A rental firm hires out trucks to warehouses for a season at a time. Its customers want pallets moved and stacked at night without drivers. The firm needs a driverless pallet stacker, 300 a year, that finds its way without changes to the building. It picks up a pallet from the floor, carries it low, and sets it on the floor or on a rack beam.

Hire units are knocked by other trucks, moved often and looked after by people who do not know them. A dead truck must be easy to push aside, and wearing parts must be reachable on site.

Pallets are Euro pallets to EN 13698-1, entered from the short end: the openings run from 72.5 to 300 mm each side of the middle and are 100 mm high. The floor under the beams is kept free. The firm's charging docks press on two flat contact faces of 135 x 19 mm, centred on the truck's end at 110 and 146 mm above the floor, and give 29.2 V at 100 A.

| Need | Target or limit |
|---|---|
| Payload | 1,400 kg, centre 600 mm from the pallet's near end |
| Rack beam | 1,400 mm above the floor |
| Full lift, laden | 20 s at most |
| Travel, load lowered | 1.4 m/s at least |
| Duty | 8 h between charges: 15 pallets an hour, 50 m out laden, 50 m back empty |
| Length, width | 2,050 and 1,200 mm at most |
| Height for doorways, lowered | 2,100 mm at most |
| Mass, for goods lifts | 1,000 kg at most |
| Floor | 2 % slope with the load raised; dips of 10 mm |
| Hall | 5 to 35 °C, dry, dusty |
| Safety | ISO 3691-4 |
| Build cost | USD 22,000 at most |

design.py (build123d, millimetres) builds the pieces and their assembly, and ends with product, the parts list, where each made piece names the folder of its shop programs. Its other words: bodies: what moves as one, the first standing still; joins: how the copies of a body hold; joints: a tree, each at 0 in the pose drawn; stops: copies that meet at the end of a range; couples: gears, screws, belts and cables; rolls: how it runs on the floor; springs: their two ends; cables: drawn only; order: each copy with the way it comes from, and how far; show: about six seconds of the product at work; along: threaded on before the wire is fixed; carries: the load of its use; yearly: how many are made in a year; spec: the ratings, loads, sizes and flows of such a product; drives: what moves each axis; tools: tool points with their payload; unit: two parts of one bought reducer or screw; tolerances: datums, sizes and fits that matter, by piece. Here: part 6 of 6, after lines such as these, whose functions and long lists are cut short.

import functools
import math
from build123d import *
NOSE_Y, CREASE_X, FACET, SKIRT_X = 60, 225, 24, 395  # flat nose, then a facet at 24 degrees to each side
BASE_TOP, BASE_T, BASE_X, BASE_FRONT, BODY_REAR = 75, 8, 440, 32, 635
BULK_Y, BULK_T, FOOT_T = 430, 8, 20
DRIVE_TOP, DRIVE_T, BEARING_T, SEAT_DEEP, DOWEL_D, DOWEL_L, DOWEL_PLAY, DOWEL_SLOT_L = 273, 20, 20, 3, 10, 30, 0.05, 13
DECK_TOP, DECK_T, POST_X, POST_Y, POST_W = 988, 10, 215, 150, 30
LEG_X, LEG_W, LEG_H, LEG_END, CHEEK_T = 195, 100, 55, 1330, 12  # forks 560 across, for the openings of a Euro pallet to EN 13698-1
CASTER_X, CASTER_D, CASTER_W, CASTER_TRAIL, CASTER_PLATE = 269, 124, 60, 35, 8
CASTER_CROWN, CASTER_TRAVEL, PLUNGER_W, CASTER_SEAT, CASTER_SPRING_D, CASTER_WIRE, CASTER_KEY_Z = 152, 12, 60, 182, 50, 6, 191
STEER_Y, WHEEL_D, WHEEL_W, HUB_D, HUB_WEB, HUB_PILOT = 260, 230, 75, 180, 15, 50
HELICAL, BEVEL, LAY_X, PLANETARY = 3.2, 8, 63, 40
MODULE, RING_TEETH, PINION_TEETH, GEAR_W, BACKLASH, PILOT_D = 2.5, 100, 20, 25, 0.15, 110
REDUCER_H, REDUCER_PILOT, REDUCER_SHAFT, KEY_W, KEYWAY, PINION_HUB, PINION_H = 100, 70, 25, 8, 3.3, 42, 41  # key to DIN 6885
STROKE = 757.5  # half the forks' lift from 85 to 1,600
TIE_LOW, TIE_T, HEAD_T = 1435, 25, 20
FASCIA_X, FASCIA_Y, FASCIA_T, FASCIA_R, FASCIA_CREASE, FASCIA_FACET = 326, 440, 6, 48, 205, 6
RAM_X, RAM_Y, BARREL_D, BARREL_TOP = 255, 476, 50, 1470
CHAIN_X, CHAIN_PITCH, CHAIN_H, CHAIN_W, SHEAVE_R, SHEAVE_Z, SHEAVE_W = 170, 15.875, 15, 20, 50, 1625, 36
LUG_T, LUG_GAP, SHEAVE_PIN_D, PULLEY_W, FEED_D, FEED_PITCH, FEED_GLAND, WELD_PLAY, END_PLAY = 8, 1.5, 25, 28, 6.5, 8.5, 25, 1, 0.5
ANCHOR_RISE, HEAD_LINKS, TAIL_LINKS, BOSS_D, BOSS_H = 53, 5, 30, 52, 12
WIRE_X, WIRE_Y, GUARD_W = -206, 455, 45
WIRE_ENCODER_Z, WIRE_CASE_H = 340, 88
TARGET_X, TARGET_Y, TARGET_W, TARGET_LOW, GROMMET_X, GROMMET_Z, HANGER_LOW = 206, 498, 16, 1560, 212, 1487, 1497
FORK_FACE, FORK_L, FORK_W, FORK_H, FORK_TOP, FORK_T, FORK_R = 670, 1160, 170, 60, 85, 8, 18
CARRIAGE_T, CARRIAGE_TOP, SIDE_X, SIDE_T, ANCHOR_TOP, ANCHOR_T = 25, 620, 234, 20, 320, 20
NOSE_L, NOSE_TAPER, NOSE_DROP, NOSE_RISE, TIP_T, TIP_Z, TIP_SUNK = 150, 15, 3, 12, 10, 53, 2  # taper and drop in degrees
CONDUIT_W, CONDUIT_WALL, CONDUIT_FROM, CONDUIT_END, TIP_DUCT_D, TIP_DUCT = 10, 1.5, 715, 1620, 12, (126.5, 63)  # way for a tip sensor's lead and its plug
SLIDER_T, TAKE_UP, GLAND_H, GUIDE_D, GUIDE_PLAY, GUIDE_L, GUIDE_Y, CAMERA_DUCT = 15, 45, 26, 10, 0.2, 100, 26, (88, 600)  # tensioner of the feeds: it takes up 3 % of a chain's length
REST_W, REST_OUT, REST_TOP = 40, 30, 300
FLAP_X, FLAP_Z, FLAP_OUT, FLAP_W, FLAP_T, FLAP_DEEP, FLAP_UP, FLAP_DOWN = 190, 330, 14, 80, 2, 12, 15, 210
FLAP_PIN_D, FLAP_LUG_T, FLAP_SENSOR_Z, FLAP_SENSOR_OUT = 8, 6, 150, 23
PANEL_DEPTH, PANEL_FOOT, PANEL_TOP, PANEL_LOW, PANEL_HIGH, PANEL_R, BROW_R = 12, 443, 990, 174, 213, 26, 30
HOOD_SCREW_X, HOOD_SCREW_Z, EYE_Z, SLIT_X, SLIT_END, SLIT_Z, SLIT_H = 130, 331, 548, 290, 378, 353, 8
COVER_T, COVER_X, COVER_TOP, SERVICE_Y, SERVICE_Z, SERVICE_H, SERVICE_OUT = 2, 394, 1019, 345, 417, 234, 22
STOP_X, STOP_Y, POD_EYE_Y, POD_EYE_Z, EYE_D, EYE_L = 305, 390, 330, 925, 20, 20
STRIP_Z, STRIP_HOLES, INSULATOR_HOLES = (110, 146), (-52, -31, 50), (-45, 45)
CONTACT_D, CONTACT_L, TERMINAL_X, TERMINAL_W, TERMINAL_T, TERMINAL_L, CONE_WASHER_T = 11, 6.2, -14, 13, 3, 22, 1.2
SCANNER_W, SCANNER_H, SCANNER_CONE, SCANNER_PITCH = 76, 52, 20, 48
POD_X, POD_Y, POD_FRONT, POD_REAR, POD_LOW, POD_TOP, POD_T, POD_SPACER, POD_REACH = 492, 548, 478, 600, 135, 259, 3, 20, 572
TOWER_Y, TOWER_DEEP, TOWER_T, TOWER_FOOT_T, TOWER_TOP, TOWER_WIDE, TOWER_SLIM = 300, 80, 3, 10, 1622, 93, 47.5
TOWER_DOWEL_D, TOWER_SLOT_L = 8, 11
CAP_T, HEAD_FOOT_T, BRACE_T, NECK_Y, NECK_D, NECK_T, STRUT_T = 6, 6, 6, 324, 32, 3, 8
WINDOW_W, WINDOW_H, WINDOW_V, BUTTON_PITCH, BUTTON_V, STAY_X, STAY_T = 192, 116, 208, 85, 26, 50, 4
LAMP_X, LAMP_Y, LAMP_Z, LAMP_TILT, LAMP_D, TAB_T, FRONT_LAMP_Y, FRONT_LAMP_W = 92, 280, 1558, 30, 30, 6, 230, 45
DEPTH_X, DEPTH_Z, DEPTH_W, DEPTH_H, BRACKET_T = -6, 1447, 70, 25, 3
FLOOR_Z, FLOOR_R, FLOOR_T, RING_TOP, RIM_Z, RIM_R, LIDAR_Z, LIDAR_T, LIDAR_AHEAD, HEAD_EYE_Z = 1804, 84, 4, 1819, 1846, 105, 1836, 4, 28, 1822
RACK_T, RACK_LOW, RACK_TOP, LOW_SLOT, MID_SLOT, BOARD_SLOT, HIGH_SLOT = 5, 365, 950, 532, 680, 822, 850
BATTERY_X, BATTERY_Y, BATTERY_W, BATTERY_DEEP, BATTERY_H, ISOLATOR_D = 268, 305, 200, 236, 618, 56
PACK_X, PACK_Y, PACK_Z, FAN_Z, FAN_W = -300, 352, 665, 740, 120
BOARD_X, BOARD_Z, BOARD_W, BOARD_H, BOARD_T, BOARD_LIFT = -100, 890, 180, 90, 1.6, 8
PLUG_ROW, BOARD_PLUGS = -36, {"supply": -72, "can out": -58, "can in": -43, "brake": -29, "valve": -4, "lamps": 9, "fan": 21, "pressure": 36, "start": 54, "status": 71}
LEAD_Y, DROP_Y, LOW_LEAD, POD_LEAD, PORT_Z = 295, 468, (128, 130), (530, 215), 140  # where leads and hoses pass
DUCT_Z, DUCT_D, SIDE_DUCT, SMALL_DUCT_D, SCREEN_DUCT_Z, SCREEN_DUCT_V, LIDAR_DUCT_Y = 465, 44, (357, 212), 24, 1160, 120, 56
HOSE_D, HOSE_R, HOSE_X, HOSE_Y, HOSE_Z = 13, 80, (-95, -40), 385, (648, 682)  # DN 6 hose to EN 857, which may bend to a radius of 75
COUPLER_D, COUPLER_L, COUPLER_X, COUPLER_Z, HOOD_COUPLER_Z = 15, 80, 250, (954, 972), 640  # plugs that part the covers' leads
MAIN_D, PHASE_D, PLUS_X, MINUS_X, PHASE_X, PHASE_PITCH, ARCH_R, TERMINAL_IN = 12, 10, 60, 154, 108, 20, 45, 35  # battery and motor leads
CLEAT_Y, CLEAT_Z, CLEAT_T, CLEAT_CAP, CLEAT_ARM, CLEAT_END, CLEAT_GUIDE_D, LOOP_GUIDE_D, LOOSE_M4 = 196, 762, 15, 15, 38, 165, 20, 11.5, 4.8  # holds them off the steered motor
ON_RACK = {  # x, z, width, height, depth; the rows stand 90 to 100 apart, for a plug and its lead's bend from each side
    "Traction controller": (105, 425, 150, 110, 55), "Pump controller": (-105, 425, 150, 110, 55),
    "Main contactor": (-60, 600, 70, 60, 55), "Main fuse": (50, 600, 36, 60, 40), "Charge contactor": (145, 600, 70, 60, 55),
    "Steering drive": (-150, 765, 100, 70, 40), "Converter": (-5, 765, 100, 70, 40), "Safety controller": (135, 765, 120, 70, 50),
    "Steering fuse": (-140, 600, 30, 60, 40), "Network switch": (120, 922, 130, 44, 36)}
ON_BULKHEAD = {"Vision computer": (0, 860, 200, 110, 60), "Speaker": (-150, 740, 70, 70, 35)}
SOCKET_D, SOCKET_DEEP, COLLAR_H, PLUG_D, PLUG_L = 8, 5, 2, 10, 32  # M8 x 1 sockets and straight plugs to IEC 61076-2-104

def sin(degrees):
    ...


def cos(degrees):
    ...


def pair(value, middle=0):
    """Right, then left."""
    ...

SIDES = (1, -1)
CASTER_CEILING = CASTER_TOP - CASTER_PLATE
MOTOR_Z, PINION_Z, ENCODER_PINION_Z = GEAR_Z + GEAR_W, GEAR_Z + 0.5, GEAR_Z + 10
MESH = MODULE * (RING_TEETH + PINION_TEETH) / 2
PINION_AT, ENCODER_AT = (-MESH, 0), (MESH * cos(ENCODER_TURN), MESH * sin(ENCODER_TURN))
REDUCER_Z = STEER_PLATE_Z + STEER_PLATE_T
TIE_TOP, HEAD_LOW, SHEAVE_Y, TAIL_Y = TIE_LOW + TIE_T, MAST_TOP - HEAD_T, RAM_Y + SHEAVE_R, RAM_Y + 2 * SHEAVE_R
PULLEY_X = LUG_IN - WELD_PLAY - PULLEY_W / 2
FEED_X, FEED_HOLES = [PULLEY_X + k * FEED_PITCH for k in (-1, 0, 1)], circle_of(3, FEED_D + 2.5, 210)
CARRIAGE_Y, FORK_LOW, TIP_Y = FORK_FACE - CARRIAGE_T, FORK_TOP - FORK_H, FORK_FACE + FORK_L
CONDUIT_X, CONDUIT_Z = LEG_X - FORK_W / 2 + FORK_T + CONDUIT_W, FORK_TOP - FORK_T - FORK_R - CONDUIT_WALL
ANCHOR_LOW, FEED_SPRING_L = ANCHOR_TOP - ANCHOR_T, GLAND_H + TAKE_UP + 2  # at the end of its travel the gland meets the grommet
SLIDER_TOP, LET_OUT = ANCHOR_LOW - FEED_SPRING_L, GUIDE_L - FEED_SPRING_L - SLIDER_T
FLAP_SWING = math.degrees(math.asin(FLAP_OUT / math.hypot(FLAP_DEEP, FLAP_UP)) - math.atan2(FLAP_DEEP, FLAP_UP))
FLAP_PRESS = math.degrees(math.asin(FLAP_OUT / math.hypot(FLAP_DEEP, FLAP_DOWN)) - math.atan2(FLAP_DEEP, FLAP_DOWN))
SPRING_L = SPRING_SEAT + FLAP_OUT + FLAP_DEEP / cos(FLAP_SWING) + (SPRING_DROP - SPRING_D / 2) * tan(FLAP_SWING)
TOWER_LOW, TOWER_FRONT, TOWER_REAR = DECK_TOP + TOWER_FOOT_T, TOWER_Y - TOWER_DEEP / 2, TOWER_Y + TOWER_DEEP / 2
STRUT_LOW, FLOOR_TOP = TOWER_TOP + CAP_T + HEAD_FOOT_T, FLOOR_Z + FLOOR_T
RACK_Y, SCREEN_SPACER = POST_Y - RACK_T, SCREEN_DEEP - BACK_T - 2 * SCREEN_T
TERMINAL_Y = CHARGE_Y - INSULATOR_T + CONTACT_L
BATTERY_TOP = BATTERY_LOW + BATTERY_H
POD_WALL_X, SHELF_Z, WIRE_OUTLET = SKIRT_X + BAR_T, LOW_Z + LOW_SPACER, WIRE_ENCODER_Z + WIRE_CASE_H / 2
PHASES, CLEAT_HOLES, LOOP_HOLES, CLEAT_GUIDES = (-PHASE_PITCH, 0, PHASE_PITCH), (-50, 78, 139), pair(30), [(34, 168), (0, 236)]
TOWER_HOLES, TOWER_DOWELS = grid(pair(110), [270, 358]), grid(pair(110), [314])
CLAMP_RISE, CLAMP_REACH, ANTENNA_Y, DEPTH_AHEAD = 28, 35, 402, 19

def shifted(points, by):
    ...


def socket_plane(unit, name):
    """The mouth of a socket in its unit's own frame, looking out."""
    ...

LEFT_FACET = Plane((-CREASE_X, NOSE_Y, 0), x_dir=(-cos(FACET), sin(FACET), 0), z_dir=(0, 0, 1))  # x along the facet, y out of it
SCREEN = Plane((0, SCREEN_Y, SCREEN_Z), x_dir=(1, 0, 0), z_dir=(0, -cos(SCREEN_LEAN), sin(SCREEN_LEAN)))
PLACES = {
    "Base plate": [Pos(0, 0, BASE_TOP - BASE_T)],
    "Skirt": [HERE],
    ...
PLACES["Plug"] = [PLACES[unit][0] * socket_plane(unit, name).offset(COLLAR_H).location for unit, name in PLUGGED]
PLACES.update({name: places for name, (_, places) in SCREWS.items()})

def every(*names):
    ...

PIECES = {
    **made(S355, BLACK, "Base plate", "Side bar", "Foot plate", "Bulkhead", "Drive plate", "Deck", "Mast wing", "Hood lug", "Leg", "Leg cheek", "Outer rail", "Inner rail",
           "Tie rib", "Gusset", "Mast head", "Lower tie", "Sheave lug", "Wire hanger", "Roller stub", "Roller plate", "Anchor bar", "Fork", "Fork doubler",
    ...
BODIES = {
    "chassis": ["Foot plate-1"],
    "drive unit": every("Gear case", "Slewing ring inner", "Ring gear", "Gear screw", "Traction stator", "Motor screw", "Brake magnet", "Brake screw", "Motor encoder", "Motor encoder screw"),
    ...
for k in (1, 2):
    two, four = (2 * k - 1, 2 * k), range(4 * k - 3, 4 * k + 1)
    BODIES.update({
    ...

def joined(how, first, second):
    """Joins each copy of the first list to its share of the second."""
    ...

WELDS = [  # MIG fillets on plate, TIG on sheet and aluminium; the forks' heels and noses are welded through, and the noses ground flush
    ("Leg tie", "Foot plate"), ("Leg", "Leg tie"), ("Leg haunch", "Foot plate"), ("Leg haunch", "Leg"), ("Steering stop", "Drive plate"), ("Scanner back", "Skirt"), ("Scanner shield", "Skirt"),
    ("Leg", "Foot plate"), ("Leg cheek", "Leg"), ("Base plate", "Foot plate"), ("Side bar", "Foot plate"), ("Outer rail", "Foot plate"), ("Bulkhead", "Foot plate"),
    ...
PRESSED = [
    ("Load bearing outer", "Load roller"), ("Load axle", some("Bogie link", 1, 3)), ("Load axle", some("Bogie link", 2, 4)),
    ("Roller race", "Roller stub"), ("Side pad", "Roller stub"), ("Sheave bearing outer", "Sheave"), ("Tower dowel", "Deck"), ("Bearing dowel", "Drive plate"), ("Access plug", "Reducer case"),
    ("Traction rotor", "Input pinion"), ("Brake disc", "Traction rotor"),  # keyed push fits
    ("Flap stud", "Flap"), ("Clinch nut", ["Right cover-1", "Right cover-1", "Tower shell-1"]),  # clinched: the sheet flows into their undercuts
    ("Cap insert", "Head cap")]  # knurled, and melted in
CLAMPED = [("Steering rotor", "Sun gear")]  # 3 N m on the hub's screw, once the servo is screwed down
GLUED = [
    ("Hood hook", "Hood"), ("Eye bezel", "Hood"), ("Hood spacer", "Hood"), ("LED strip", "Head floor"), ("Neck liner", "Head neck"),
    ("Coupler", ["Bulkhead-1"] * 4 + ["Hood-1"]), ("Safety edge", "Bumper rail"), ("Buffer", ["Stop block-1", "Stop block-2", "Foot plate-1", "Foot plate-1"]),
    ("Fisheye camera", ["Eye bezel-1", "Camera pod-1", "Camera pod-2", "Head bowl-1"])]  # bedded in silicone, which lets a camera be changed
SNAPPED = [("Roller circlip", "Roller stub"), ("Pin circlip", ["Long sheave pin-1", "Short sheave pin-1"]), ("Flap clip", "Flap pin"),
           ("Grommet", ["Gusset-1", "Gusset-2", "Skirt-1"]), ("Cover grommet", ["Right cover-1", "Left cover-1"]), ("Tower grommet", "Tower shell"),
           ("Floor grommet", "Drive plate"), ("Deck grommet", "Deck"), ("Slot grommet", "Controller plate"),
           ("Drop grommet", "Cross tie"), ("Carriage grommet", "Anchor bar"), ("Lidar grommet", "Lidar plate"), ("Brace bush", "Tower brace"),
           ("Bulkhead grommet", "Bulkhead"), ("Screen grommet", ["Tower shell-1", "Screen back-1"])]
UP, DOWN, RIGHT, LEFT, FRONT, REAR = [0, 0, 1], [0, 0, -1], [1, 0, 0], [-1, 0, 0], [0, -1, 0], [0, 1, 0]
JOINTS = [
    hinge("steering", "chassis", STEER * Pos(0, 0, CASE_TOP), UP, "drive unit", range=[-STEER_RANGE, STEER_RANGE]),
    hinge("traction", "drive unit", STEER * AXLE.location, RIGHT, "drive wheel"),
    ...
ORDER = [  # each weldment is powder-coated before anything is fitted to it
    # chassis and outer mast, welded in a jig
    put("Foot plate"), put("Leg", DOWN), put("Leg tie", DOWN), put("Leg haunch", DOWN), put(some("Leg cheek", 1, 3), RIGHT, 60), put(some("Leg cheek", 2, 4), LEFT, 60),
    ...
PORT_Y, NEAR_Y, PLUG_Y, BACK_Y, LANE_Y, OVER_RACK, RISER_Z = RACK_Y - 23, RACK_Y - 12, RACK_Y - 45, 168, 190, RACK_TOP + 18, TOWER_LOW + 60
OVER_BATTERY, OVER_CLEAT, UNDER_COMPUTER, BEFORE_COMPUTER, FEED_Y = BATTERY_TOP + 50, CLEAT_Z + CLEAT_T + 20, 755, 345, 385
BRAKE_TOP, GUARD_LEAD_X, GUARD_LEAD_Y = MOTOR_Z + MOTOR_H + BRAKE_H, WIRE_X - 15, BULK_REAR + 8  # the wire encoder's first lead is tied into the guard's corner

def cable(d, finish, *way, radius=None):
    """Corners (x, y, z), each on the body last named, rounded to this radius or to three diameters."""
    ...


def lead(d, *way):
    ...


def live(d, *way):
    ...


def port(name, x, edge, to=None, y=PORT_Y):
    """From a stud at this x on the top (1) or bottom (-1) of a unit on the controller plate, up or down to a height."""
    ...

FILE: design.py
def flank(name, side, rise, y=PORT_Y):
    """A stud on the right (1) or left (-1) end of a unit on the controller plate."""
    x, z, width, _, _ = ON_RACK[name]
    return x + side * width / 2, y, z + rise


def socket(unit, name, to=None):
    """From the floor of a unit's socket straight out, to this x or z."""
    plane = Plane(PLACES[unit][0] * socket_plane(unit, name).location)
    x, y, z = plane.from_local_coords((0, 0, -SOCKET_DEEP))
    return [(x, y, z)] if to is None else [(x, y, z), (to, y, z) if abs(plane.z_dir.X) > 0.5 else (x, y, to)]


def link(first, second, to):
    """From one socket to another, by way of this height."""
    return [*socket(*first, to), *socket(*second, to)[::-1]]


def coupler(k, end, out=0):
    """So far out from the first (0) or the second (1) end of a coupler."""
    return tuple((PLACES["Coupler"][k - 1] * Pos(COUPLER_L + out if end else -out, 0, COUPLER_D / 2 + 1)).position)


def through_plate(way, y=LANE_Y):
    return way + [(way[-1][0], y, way[-1][2])]


def plug(name, to=BOARD_SLOT, y=PLUG_Y):
    x, z = BOARD_X + BOARD_PLUGS[name], BOARD_Z + PLUG_ROW
    return [(x, RACK_Y - BOARD_LIFT - BOARD_T - 1, z), (x, y, z), (x, y, to)]


def riser(way, x, y):
    """On from a way's end to the window in the deck, and up into the tower."""
    return way + [(x, y, way[-1][2]), (x, y, RISER_Z)]


def raised(way, z):
    return way + [(*way[-1][:2], z)]


def to_computer(way, name):
    """On from the back of the controller plate, down in front of the computer, and up into a socket on its underside."""
    end = socket("Vision computer", name, UNDER_COMPUTER)
    return [*raised([*through_plate(way, 280), (end[0][0], BEFORE_COMPUTER, way[-1][2])], UNDER_COMPUTER), *end[::-1]]


def to_battery(way, y):
    """Up through the cleat, and over to a terminal."""
    return [*raised(through_plate(way, CLEAT_Y), OVER_BATTERY), *[(BATTERY_X - TERMINAL_IN, y, z) for z in (OVER_BATTERY, BATTERY_TOP + 12)]]


def phase(u):
    """A torsion-rated single core: up through the cleat, down through the guide in its arm, and in a slack bow to the motor's terminal box."""
    x, top = PHASE_X + u, CLEAT_Z + CLEAT_T + 3 + ARCH_R
    run = lead(PHASE_D, *raised(through_plate(port("Traction controller", x, 1, LOW_SLOT), CLEAT_Y), CLEAT_Z - 10))
    run["through"] += cable(PHASE_D, run["finish"], (x, CLEAT_Y, CLEAT_Z), (x, CLEAT_Y, top), (u, STEER_Y, top), (u, STEER_Y, CLEAT_Z - 2), radius=ARCH_R)["through"]
    run["through"] += [["drive unit", [u, STEER_Y + out, z], DOWN] for out, z in ((98, BRAKE_TOP + 15), (82, MOTOR_Z + 235), (82, MOTOR_Z + 215))]
    return run


def down_the_axis(d, way, shift, end):
    """On over the cleat, through the guide in its arm, and down to the top of the drive unit."""
    x, y = shifted([shift], CLEAT_GUIDES[1])[0]
    run = lead(d, *way, (x, y, way[-1][2]), (x, y, CLEAT_Z - 2))
    run["through"] += [["drive unit", [end[0], STEER_Y + end[1], end[2] + rise], DOWN] for rise in (15, 0)]
    return run


def from_computer(name):
    way = socket("Vision computer", name, OVER_RACK)
    return riser(way, way[0][0], TOWER_Y + 15)


def over_mast(x):
    """Up at the front, round a sheave on the inner mast, and down to the carriage."""
    points = [("inner mast", (x, SHEAVE_Y - SHEAVE_R * cos(a), SHEAVE_Z + SHEAVE_R * sin(a)), (0, sin(a), cos(a))) for a in range(0, 181, 45)]
    return [[body, list(point), list(way)] for body, point, way in points]


def chain(x):
    end = lambda links: ANCHOR_RISE + links * CHAIN_PITCH + CHAIN_H / 2
    return {"d": CHAIN_H, "finish": "blackened steel", "through": [["chassis", [x, RAM_Y, TIE_TOP + end(HEAD_LINKS)], UP], *over_mast(x), ["carriage", [x, TAIL_Y, ANCHOR_TOP + end(TAIL_LINKS)], DOWN]]}


def carriage_feed(k, unit, source, name):
    """Through the bulkhead, up to the gland in the cross tie, over the pulley to the gland in the tensioner's slider, and in a slack loop to the junction box.
    Continuous-flex cable, for a radius of 7.5 diameters."""
    x, (u, v), z = FEED_X[k], FEED_HOLES[-k], HIGH_SLOT + (5 if unit == "Safety controller" else -5)
    run = lead(FEED_D, *through_plate(socket(unit, source, z), 240), (x, FEED_Y, z), (x, FEED_Y, DUCT_Z), (x, RAM_Y, DUCT_Z), (x, RAM_Y, TIE_LOW - 80),
               (PULLEY_X + u, RAM_Y + v, TIE_LOW - 20), (PULLEY_X + u, RAM_Y + v, TIE_TOP + 35))
    gripped, low = [PULLEY_X + u, TAIL_Y + v], SLIDER_TOP - 35 - 6 * k
    run["through"] += [*over_mast(x), ["carriage", [*gripped, ANCHOR_TOP + 5], DOWN], *[["feed slider", [*gripped, height], DOWN] for height in (SLIDER_TOP + GLAND_H, low)],
                       *[["carriage", list(point), UP] for point in socket("Junction box", name, low + 10)[::-1]]]
    return run


def hose(x, z, side):
    """From the power pack's manifold, through the bulkhead at 45 degrees, to the foot of a cylinder; 55 or more at each end is straight, for the fittings."""
    wall = BULK_Y + BULK_T / 2
    return cable(HOSE_D, "black rubber", (PACK_X + 50, HOSE_Y, z), (x, HOSE_Y, z), (x, HOSE_Y, DUCT_Z + wall - HOSE_Y), (x, RAM_Y, DUCT_Z + wall - RAM_Y),
                 (x, RAM_Y, PORT_Z), (side * (RAM_X - BARREL_D / 2), RAM_Y, PORT_Z), radius=HOSE_R)


def on_screen(*points):
    return [tuple(SCREEN.from_local_coords(p)) for p in points]


def on_facet(*points):
    return [tuple(LEFT_FACET.from_local_coords(p)) for p in points]


def to_gusset(side):
    x = side * GROMMET_X
    return [(side * 25, LEAD_Y, TIE_LOW + 15), (side * 85, LEAD_Y, TIE_LOW + 15), (x, FASCIA_Y - 25, GROMMET_Z), (x, DROP_Y, GROMMET_Z)]


def to_button(way, u, v, button):
    """Up the tower and into the screen's housing, through the ducts at this offset, to one of its three buttons."""
    y, across = 285 + v, button * BUTTON_PITCH
    return [*riser(way, u, y), (u, y, SCREEN_DUCT_Z + v), (u, TOWER_FRONT - 20, SCREEN_DUCT_Z + v),
            *on_screen((u, SCREEN_DUCT_V + v, -57), (u, SCREEN_DUCT_V + v, -21), (u, 85, -21), (across, 55, -21), (across, BUTTON_V + 9, -21))]


def to_tip(side, name):
    """Through the carriage plate, along the trough in the fork, and across its nose."""
    (x, z), trough = TIP_DUCT, (CONDUIT_X - CONDUIT_W / 2, CONDUIT_Z + CONDUIT_WALL + 2)
    return lead(4, "carriage", *socket("Junction box", name, 112), *[(side * x, CARRIAGE_Y - 15, height) for height in (112, z)], (side * x, FORK_FACE + 8, z),
                *[(side * trough[0], y, trough[1]) for y in (CONDUIT_FROM - 8, CONDUIT_END + 15)], (side * LEG_X, TIP_Y - 100, TIP_Z), (side * LEG_X, TIP_Y - TIP_SUNK - 72, TIP_Z))


CABLES = [
    *[chain(x) for x in pair(CHAIN_X)],
    # pressure hoses, with G3/8 ends, and the height encoder's wire
    *map(hose, HOSE_X, HOSE_Z, (-1, 1)),
    cable(1, "steel", (WIRE_X, WIRE_Y, WIRE_OUTLET), "inner mast", (WIRE_X, WIRE_Y, HANGER_LOW)),
    # battery, fuse, contactors and charging strips
    live(MAIN_D, *to_battery(port("Main fuse", PLUS_X, 1, MID_SLOT), BATTERY_Y - 45)),
    lead(MAIN_D, *to_battery(port("Traction controller", MINUS_X, 1, LOW_SLOT), BATTERY_Y - 85)),
    live(MAIN_D, flank("Main fuse", -1, -18), flank("Main contactor", 1, -18)),
    live(MAIN_D, *port("Main contactor", -80, -1), *port("Pump controller", -80, 1)),
    *[cable(MAIN_D, finish, flank("Pump controller", 1, rise), flank("Traction controller", -1, rise)) for finish, rise in (("red rubber", 35), ("black rubber", -35))],
    live(10, (TERMINAL_X, TERMINAL_Y + TERMINAL_L, STRIP_Z[1]), (TERMINAL_X, 88, STRIP_Z[1]), (168, 104, STRIP_Z[1]), (168, 104, 310), (215, PORT_Y, 400), (215, PORT_Y, 582),
         flank("Charge contactor", 1, -18)),
    lead(10, (TERMINAL_X, TERMINAL_Y + TERMINAL_L, STRIP_Z[0]), (TERMINAL_X, 88, STRIP_Z[0]), (-168, 104, STRIP_Z[0]), *port("Pump controller", -168, -1, y=104)),
    live(10, flank("Charge contactor", -1, -18), flank("Main fuse", 1, -18)),
    live(8, flank("Main fuse", -1, -18, NEAR_Y), *port("Converter", 6, -1, 582, NEAR_Y)[::-1]),
    lead(8, *port("Converter", -4, -1, 405, NEAR_Y), flank("Pump controller", 1, -20, NEAR_Y)),
    live(8, flank("Main contactor", -1, -18, NEAR_Y), flank("Steering fuse", 1, -18, NEAR_Y)),
    live(8, *port("Steering fuse", -134, 1), *port("Steering drive", -134, -1)),
    lead(8, *port("Steering drive", -106, -1), *port("Pump controller", -106, 1)),
    # motors, brake, encoders and valve
    *map(phase, PHASES),
    down_the_axis(6, raised([*through_plate(socket("Traction controller", "encoder", LOW_SLOT + 1), BACK_Y + 3), (40, BACK_Y + 3, 700), (37, BACK_Y + 3, CLEAT_Z - 15)], OVER_CLEAT),
                  (4, 2), (6, -14, BRAKE_TOP + 30)),
    down_the_axis(5, raised([*raised(through_plate(socket("Safety controller", "motor encoder", MID_SLOT), BACK_Y - 6), 715), (30, BACK_Y - 6, 730)], OVER_CLEAT),
                  (-4, 2), (-6, -14, BRAKE_TOP + 30)),
    down_the_axis(5, [*through_plate(plug("brake"), BACK_Y), (-100, LANE_Y, OVER_CLEAT), (-40, 220, OVER_CLEAT)], (-2, -5), (0, -45, BRAKE_TOP)),

    *[cable(10, finish, *raised(through_plate(port("Pump controller", x, 1, LOW_SLOT)), z), (x, PACK_Y, z), (PACK_X + 62, PACK_Y, z)) for x, z, finish in ((-135, 885, "red rubber"), (-165, 850, "black rubber"))],
    *[lead(5, *raised(through_plate(plug(name), y), z), (PACK_X + u, y, z), (PACK_X + u, y, PACK_Z), (PACK_X + u, PACK_Y - 105, PACK_Z))
      for name, u, y, z in (("valve", 24, 225, 770), ("pressure", -24, 215, 755))],
    lead(8, *through_plate(port("Steering drive", -MESH, -1, MID_SLOT), STEER_Y), (-MESH, STEER_Y, REDUCER_Z + REDUCER_H + 135)),
    *[lead(5, *way, (x, 205, 455), (x, STEER_Y + ENCODER_AT[1] + v, 455), *[(ENCODER_AT[0], STEER_Y + ENCODER_AT[1] + v, z) for z in (455, REDUCER_Z + 48)])
      for way, x, v in ((through_plate(socket("Steering drive", "encoder", MID_SLOT), 205), -208, -8),
                        ([*raised(through_plate(socket("Safety controller", "angle encoder", MID_SLOT), BACK_Y - 6), 645), (-190, BACK_Y - 6, 645)], -218, 8))],
    # logic supply and key line
    lead(5, *link(("Converter", "safety"), ("Safety controller", "supply"), HIGH_SLOT)),
    lead(5, *socket("Converter", "key", MID_SLOT), (-75, PLUG_Y, MID_SLOT), (-250, PLUG_Y, MID_SLOT), *socket("Steering drive", "key", -250)[::-1]),
    lead(5, *plug("supply", 886), (-45, PLUG_Y, 886), *socket("Converter", "board", 886)[::-1]),
    lead(5, *socket("Converter", "switch", 910), *socket("Network switch", "supply")),
    lead(5, *to_computer(socket("Converter", "computer", HIGH_SLOT), "supply")),
    # CAN 1: computer, IO board, steering drive, pump controller, traction controller, battery
    lead(5, *to_computer(plug("can in"), "can")),
    lead(5, *plug("can out", BOARD_SLOT - 2), (-200, PLUG_Y, BOARD_SLOT - 2), (-250, RACK_Y - 24, BOARD_SLOT - 2), *socket("Steering drive", "can", -250)[::-1]),
    lead(6, *socket("Steering drive", "bus"), *socket("Pump controller", "bus in")),
    lead(6, *link(("Pump controller", "bus out"), ("Traction controller", "bus"), LOW_SLOT + 1)),
    lead(5, *through_plate(socket("Traction controller", "battery", LOW_SLOT), BACK_Y), (194, 178, 580), (194, 178, 930), (262, 205, 930), (262, 205, BATTERY_TOP)),
    # Ethernet
    lead(5, *to_computer(socket("Network switch", "computer", HIGH_SLOT), "network")),
    lead(5, *link(("Network switch", "safety"), ("Safety controller", "network"), HIGH_SLOT)),
    # fan, speaker and antenna
    lead(4, *raised(through_plate(plug("fan"), 250), 785), (BOARD_X + BOARD_PLUGS["fan"], 417, 785), (BOARD_X + BOARD_PLUGS["fan"], 417, FAN_Z), (-FAN_W / 2, 417, FAN_Z)),
    lead(4, *socket("Vision computer", "speaker", ON_BULKHEAD["Speaker"][0]), *socket("Speaker", "signal")),
    lead(3, *raised(socket("Vision computer", "antenna", 160), 935), (0, ANTENNA_Y, 935), (0, ANTENNA_Y, DECK_TOP - 18)),
    # stop circuit: feeds of brake and valve, both contactors with their mirror contacts, the strips' tap, torque off, height, stop buttons, scanners, safety edge
    lead(5, *plug("status")[:2], (70, PLUG_Y, BOARD_Z + PLUG_ROW), *socket("Safety controller", "status", BOARD_Z + PLUG_ROW)[::-1]),
    lead(5, *link(("Safety controller", "contactor"), ("Main contactor", "coil"), MID_SLOT)),
    lead(5, *link(("Safety controller", "charge"), ("Charge contactor", "coil"), MID_SLOT)),
    lead(5, *socket("Safety controller", "torque off"), *socket("Traction controller", "torque off")),
    lead(5, *through_plate(socket("Safety controller", "height", HIGH_SLOT), 240), (112, FEED_Y, HIGH_SLOT), (112, FEED_Y, DUCT_Z), (112, 458, DUCT_Z),
         (112, 458, WIRE_ENCODER_Z + 20), (WIRE_X + 23, 458, WIRE_ENCODER_Z + 20)),
    lead(5, *raised(through_plate(socket("Safety controller", "right stop", HIGH_SLOT), BACK_Y), COUPLER_Z[1]), coupler(2, 0, COUPLER_X - 184), coupler(2, 0)),
    lead(5, *raised(through_plate(socket("Safety controller", "left stop", HIGH_SLOT), BACK_Y), 935), (-190, BACK_Y, 935), (-190, 300, 935), coupler(4, 1, COUPLER_X - 190), coupler(4, 1)),
    *[lead(5, coupler(k, end), coupler(k, end, 35), (side * 365, 275, 965), (side * STOP_X, 275, 955), (side * STOP_X, STOP_Y, 955), (side * STOP_X, STOP_Y, COVER_TOP - 44))
      for side, k, end in ((1, 2, 1), (-1, 4, 0))],
    lead(6, *on_facet(*[(LOW_LEAD[0], out, LOW_LEAD[1]) for out in (31, -40)]), (-182, 120, 130), (-182, 120, 310), (-215, PLUG_Y, 360), (-215, PLUG_Y - 3, 665), (70, PLUG_Y - 3, 665),
         *socket("Safety controller", "low scanner", 665)[::-1]),
    lead(6, (POD_X - SCANNER_W / 2, *POD_LEAD), (352, *POD_LEAD), (352, 160, POD_LEAD[1]), (182, 118, POD_LEAD[1]), (182, 118, 310), (248, 107, 360),
         *socket("Safety controller", "pod scanner", 248)[::-1]),
    lead(4, (466, BODY_REAR, 68), (466, 655, 68), (365, 655, 110), (365, 480, 110), (362, 480, 210), (362, 160, 210), (174, 126, 210), (174, 126, 320), (245, 128, 360),
         *socket("Safety controller", "edge", 245)[::-1]),
    # cameras in hood and covers: a tail to a coupler, and slack to reach that with the panel drawn off
    lead(4, (0, NOSE_Y + PANEL_DEPTH + 1 + EYE_L, EYE_Z), (0, 110, EYE_Z), (0, 110, 580), coupler(5, 0, 25), coupler(5, 0)),
    lead(4, coupler(5, 1), coupler(5, 1, 210), *to_computer([(-36, coupler(5, 1)[1], z) for z in (930, BOARD_SLOT)], "hood camera")),
    *[lead(4, *socket("Vision computer", name, side * 150), coupler(k, end, COUPLER_X - 170), coupler(k, end)) for side, name, k, end in ((1, "right camera", 1, 0), (-1, "left camera", 3, 1))],
    *[lead(4, coupler(k, end), coupler(k, end, 48), (side * 378, 270, 945), (side * 335, 270, POD_EYE_Z), (side * 335, POD_EYE_Y, POD_EYE_Z), (side * (COVER_X + 10), POD_EYE_Y, POD_EYE_Z))
      for side, k, end in ((1, 1, 1), (-1, 3, 0))],
    # tower: head, lamps, depth camera, screen, buttons, and the two leads across to the mast
    lead(5, *riser(raised(socket("Network switch", "lower lidar", -22), OVER_RACK), -22, TOWER_Y), (0, NECK_Y - 6, SCREEN_DUCT_Z + 60), (0, NECK_Y - 6, LIDAR_Z - 9), (0, TOWER_Y - LIDAR_AHEAD + 32.5, LIDAR_Z - 9)),
    lead(5, *riser(raised(socket("Network switch", "upper lidar", 4), OVER_RACK), 14, TOWER_Y), (0, NECK_Y, SCREEN_DUCT_Z), (0, NECK_Y, FLOOR_TOP + 8), (0, TOWER_Y + LIDAR_DUCT_Y, FLOOR_TOP + 12),
         (0, TOWER_Y + LIDAR_DUCT_Y, LIDAR_Z + 15), (0, TOWER_Y + 32.5, LIDAR_Z + 15)),
    lead(3, *from_computer("head camera"), (7, NECK_Y, TOWER_TOP - 50), (7, NECK_Y, FLOOR_TOP + 5), (37, 305, FLOOR_TOP + 5), (37, 248, FLOOR_TOP + 5), (12, 236, FLOOR_TOP + 6), (4, 228, HEAD_EYE_Z - 4)),
    lead(4, *riser(raised(through_plate(plug("lamps"), 215), 900), -14, LEAD_Y), (-14, LEAD_Y, LAMP_Z + 38), (0, TOWER_FRONT + 10, LAMP_Z + 38), (0, TOWER_FRONT - 9, LAMP_Z + 38), (0, FRONT_LAMP_Y + 11, LAMP_Z + 19)),
    lead(4, (12 - LAMP_X, LEAD_Y, LAMP_Z - 7), (LAMP_X - 12, LEAD_Y, LAMP_Z - 7)),
    lead(4, (0, FRONT_LAMP_Y + 13, LAMP_Z + 17), (-2, TOWER_FRONT - 8, LAMP_Z + 35), (-2, LEAD_Y - 10, LAMP_Z + 35), (-20, LEAD_Y + 2, LAMP_Z - 5), (12 - LAMP_X, LEAD_Y + 2, LAMP_Z - 5)),
    lead(3, *riser(raised(through_plate(plug("lamps"), 240), 885), -7, NECK_Y), (-7, NECK_Y, FLOOR_TOP + 5), (-7, TOWER_Y + FLOOR_R - 5.5, FLOOR_TOP + 5)),
    lead(4, *from_computer("depth camera"), (DEPTH_X, TOWER_Y, DEPTH_Z + DEPTH_H / 2), (DEPTH_X, TOWER_FRONT - DEPTH_AHEAD + 12, DEPTH_Z + DEPTH_H / 2)),
    lead(6, *from_computer("display"), (2, TOWER_Y + 5, SCREEN_DUCT_Z + 4), (2, TOWER_FRONT - 20, SCREEN_DUCT_Z + 4),
         *on_screen((2, SCREEN_DUCT_V + 4, -57), (2, SCREEN_DUCT_V + 4, -14), (2, WINDOW_V - WINDOW_H / 2, -14))),
    lead(4, *to_button(raised(through_plate(plug("start"), 215), 870), -5, 1, -1)),
    lead(4, *to_button(raised(through_plate(socket("Safety controller", "reset", HIGH_SLOT), 230), 890), -1.5, -4.5, 0)),
    lead(5, *to_button(through_plate(socket("Converter", "power button", HIGH_SLOT), 230), 5, -3, 1)),
    lead(5, *riser(raised(through_plate(socket("Safety controller", "mast", HIGH_SLOT), BACK_Y), 905), 25, LEAD_Y), *to_gusset(1),
         (GROMMET_X, DROP_Y, TIE_LOW - 64), (TARGET_X, TARGET_Y, TIE_LOW - 64), (TARGET_X, TARGET_Y, TIE_TOP - 72)),
    lead(6, *from_computer("height"), *to_gusset(-1), (-GROMMET_X, DROP_Y, TIE_LOW - 20), (GUARD_LEAD_X, GUARD_LEAD_Y, TIE_LOW - 80), (GUARD_LEAD_X, GUARD_LEAD_Y, WIRE_OUTLET)),
    # carriage: the pallet camera's Ethernet passes the junction box in its own feed-through
    carriage_feed(0, "Network switch", "camera", "camera feed"),
    carriage_feed(1, "Safety controller", "flaps", "flap feed"),
    carriage_feed(2, "Safety controller", "tips", "tip feed"),
    lead(4, "carriage", *raised(socket("Junction box", "camera", CAMERA_DUCT[0]), ANCHOR_TOP + 16), (66, CARRIAGE_Y - DEPTH_AHEAD, ANCHOR_TOP + DEPTH_H / 2),
         (46, CARRIAGE_Y - DEPTH_AHEAD, ANCHOR_TOP + DEPTH_H / 2)),
    *[lead(4, "carriage", *socket("Junction box", name, FLAP_SENSOR_Z), *[(side * FLAP_X, FORK_FACE + FLAP_SENSOR_OUT - out, FLAP_SENSOR_Z) for out in (99, 72)])
      for side, name in zip(SIDES, ("right flap", "left flap"))],
    *map(to_tip, SIDES, ("right tip", "left tip")),
]

TOWER_FLANKS = [[TOWER_DOWELS[1][0], y, TOWER_FOOT_T / 2] for y in pair((TOWER_DOWEL_D + DOWEL_PLAY) / 2, TOWER_DOWELS[1][1])]

product = {
    "name": "Driverless pallet stacker, 1,400 kg",
    "yearly": 300,
    "pieces": PIECES,
    "bodies": BODIES,
    "joins": [join for how, pairs in (("weld", WELDS), ("press", PRESSED), ("clamp", CLAMPED), ("glue", GLUED), ("snap", SNAPPED)) for a, b in pairs for join in joined(how, a, b)],
    "joints": JOINTS,
    "stops": [
        *[{"joint": "lift", "at": end, "between": ["Piston rod-1", "Cylinder barrel-1"]} for end in (0, STROKE)],
        {"joint": "forks", "at": STROKE, "between": ["Mast roller-6", "Buffer-1"]}, {"joint": "forks", "at": 0, "between": ["Roller plate-1", "Buffer-3"]},
        {"joint": "feed slider", "at": TAKE_UP, "between": ["Feed gland-2", "Carriage grommet-1"]}, {"joint": "feed slider", "at": -LET_OUT, "between": ["Feed slider-1", "Slider guide-1"]},
        *[{"joint": f"flap {k}", "at": end, "between": [f"Flap-{k}", "Carriage plate-1"]} for k in (1, 2) for end in (0, FLAP_SWING + FLAP_PRESS)],
        *[{"joint": f"caster plunger {k}", "at": end, "between": [f"Caster plunger-{k}", f"Caster mount-{k}"]} for k in (1, 2) for end in (0, CASTER_TRAVEL)]],
    "couples": [
        {"follows": "forks", "drive": "lift", "ratio": 1, "cable": True},
        {"follows": "lay shaft", "drive": "traction", "ratio": -BEVEL, "between": ["Lay shaft-1", "Wheel shaft-1"], "unit": True},
        {"follows": "traction rotor", "drive": "lay shaft", "ratio": -HELICAL, "between": ["Input pinion-1", "Lay shaft-1"], "unit": True},
        {"follows": "steering pinion", "drive": "steering", "ratio": -RING_TEETH / PINION_TEETH, "between": ["Steering pinion-1", "Ring gear-1"]},
        {"follows": "encoder pinion", "drive": "steering", "ratio": -RING_TEETH / PINION_TEETH, "between": ["Encoder pinion-1", "Ring gear-1"]},
        {"follows": "steering rotor", "drive": "steering pinion", "ratio": PLANETARY, "between": ["Sun gear-1", "Planet carrier-1"], "unit": True}],
    "drives": [
        {"joint": "steering", "by": ["Steering stator-1", "Steering rotor-1"], "rated": 215, "peak": 600, "speed": 60},  # 1.27 N m x 200 x 0.85
        {"joint": "traction", "by": ["Traction stator-1", "Traction rotor-1"], "rated": 85, "peak": 280, "speed": 800, "brake": True},  # 3.5 N m, or 11.5 at 250 A, x 25.6 x 0.95; 1.6 m/s
        # both cylinders push, two bores of 40 at 15.3 and 17 MPa less their seals and hoses, and the brake is the power pack's check and lowering valves
        {"joint": "lift", "by": ["Cylinder barrel-1", "Piston rod-1"], "rated": 36000, "peak": 40000, "speed": 50, "brake": True}],
    "tools": [{"on": "Carriage plate-1", "at": [0, FORK_FACE + REST_OUT + 600, FORK_TOP], "payload_kg": 1400}],
    "carries": [{"on": every("Fork"), "newtons": 13730}],
    "rolls": {"along": FRONT, "driven_by": "traction",
              "wheels": [["traction", "Drive tyre-1"], *[[f"caster wheel {k}", f"Caster wheel-{k}"] for k in (1, 2)], *[[f"load roller {k}", f"Load roller-{k}"] for k in range(1, 5)]]},
    "springs": [{"copy": f"Flap spring-{k}", "from": ["carriage", list(place.position)], "to": [f"flap {k}", list((place * Pos(0, 0, SPRING_L)).position)]}
                for k, place in enumerate(PLACES["Flap spring"], 1)]
    + [{"copy": f"Feed spring-{k}", "from": ["feed slider", list(place.position)], "to": ["carriage", list((place * Pos(0, 0, FEED_SPRING_L)).position)]}
       for k, place in enumerate(PLACES["Feed spring"], 1)]
    + [{"copy": f"Caster spring-{k}", "from": [f"caster plunger {k}", [x, STEER_Y, CASTER_SEAT]], "to": ["chassis", [x, STEER_Y, CASTER_CEILING]]} for k, x in enumerate(pair(CASTER_X), 1)],
    "tolerances": {"Tower foot": {"general": "ISO 2768-mK", "datums": [[0, TOWER_REAR + 15, 0], [*TOWER_DOWELS[0], TOWER_FOOT_T / 2], TOWER_FLANKS[0]],
                                  "features": [{"at": TOWER_FLANKS[1], "place": 0.03}]}},  # the slot's width
    "cables": CABLES,
    "order": ORDER,
    "show": [{"move": {"steering": 60}, "seconds": 0.7}, {"move": {"steering": 0}, "seconds": 0.7}, {"move": {"traction": -300}, "seconds": 1.2},
             {"move": {"flap 1": FLAP_SWING, "flap 2": FLAP_SWING}, "seconds": 0.3}, {"move": {"lift": STROKE}, "seconds": 2}, {"move": {"lift": 100}, "seconds": 1.5},
             {"move": {"traction": 0}, "seconds": 1.2}, {"move": {"lift": 0, "flap 1": 0, "flap 2": 0}, "seconds": 0.6}],
    "spec": {"size": [1052, 1830, 1900], "grams": 880000, "volts": 25.6, "run_hours": 8,
             "loads": [{"on": "Cross tie-1", "newtons": 7600, "way": UP, "at": [x, RAM_Y, TIE_LOW]} for x in pair(CHAIN_X)]},  # each chain bears half of load and carriage
}
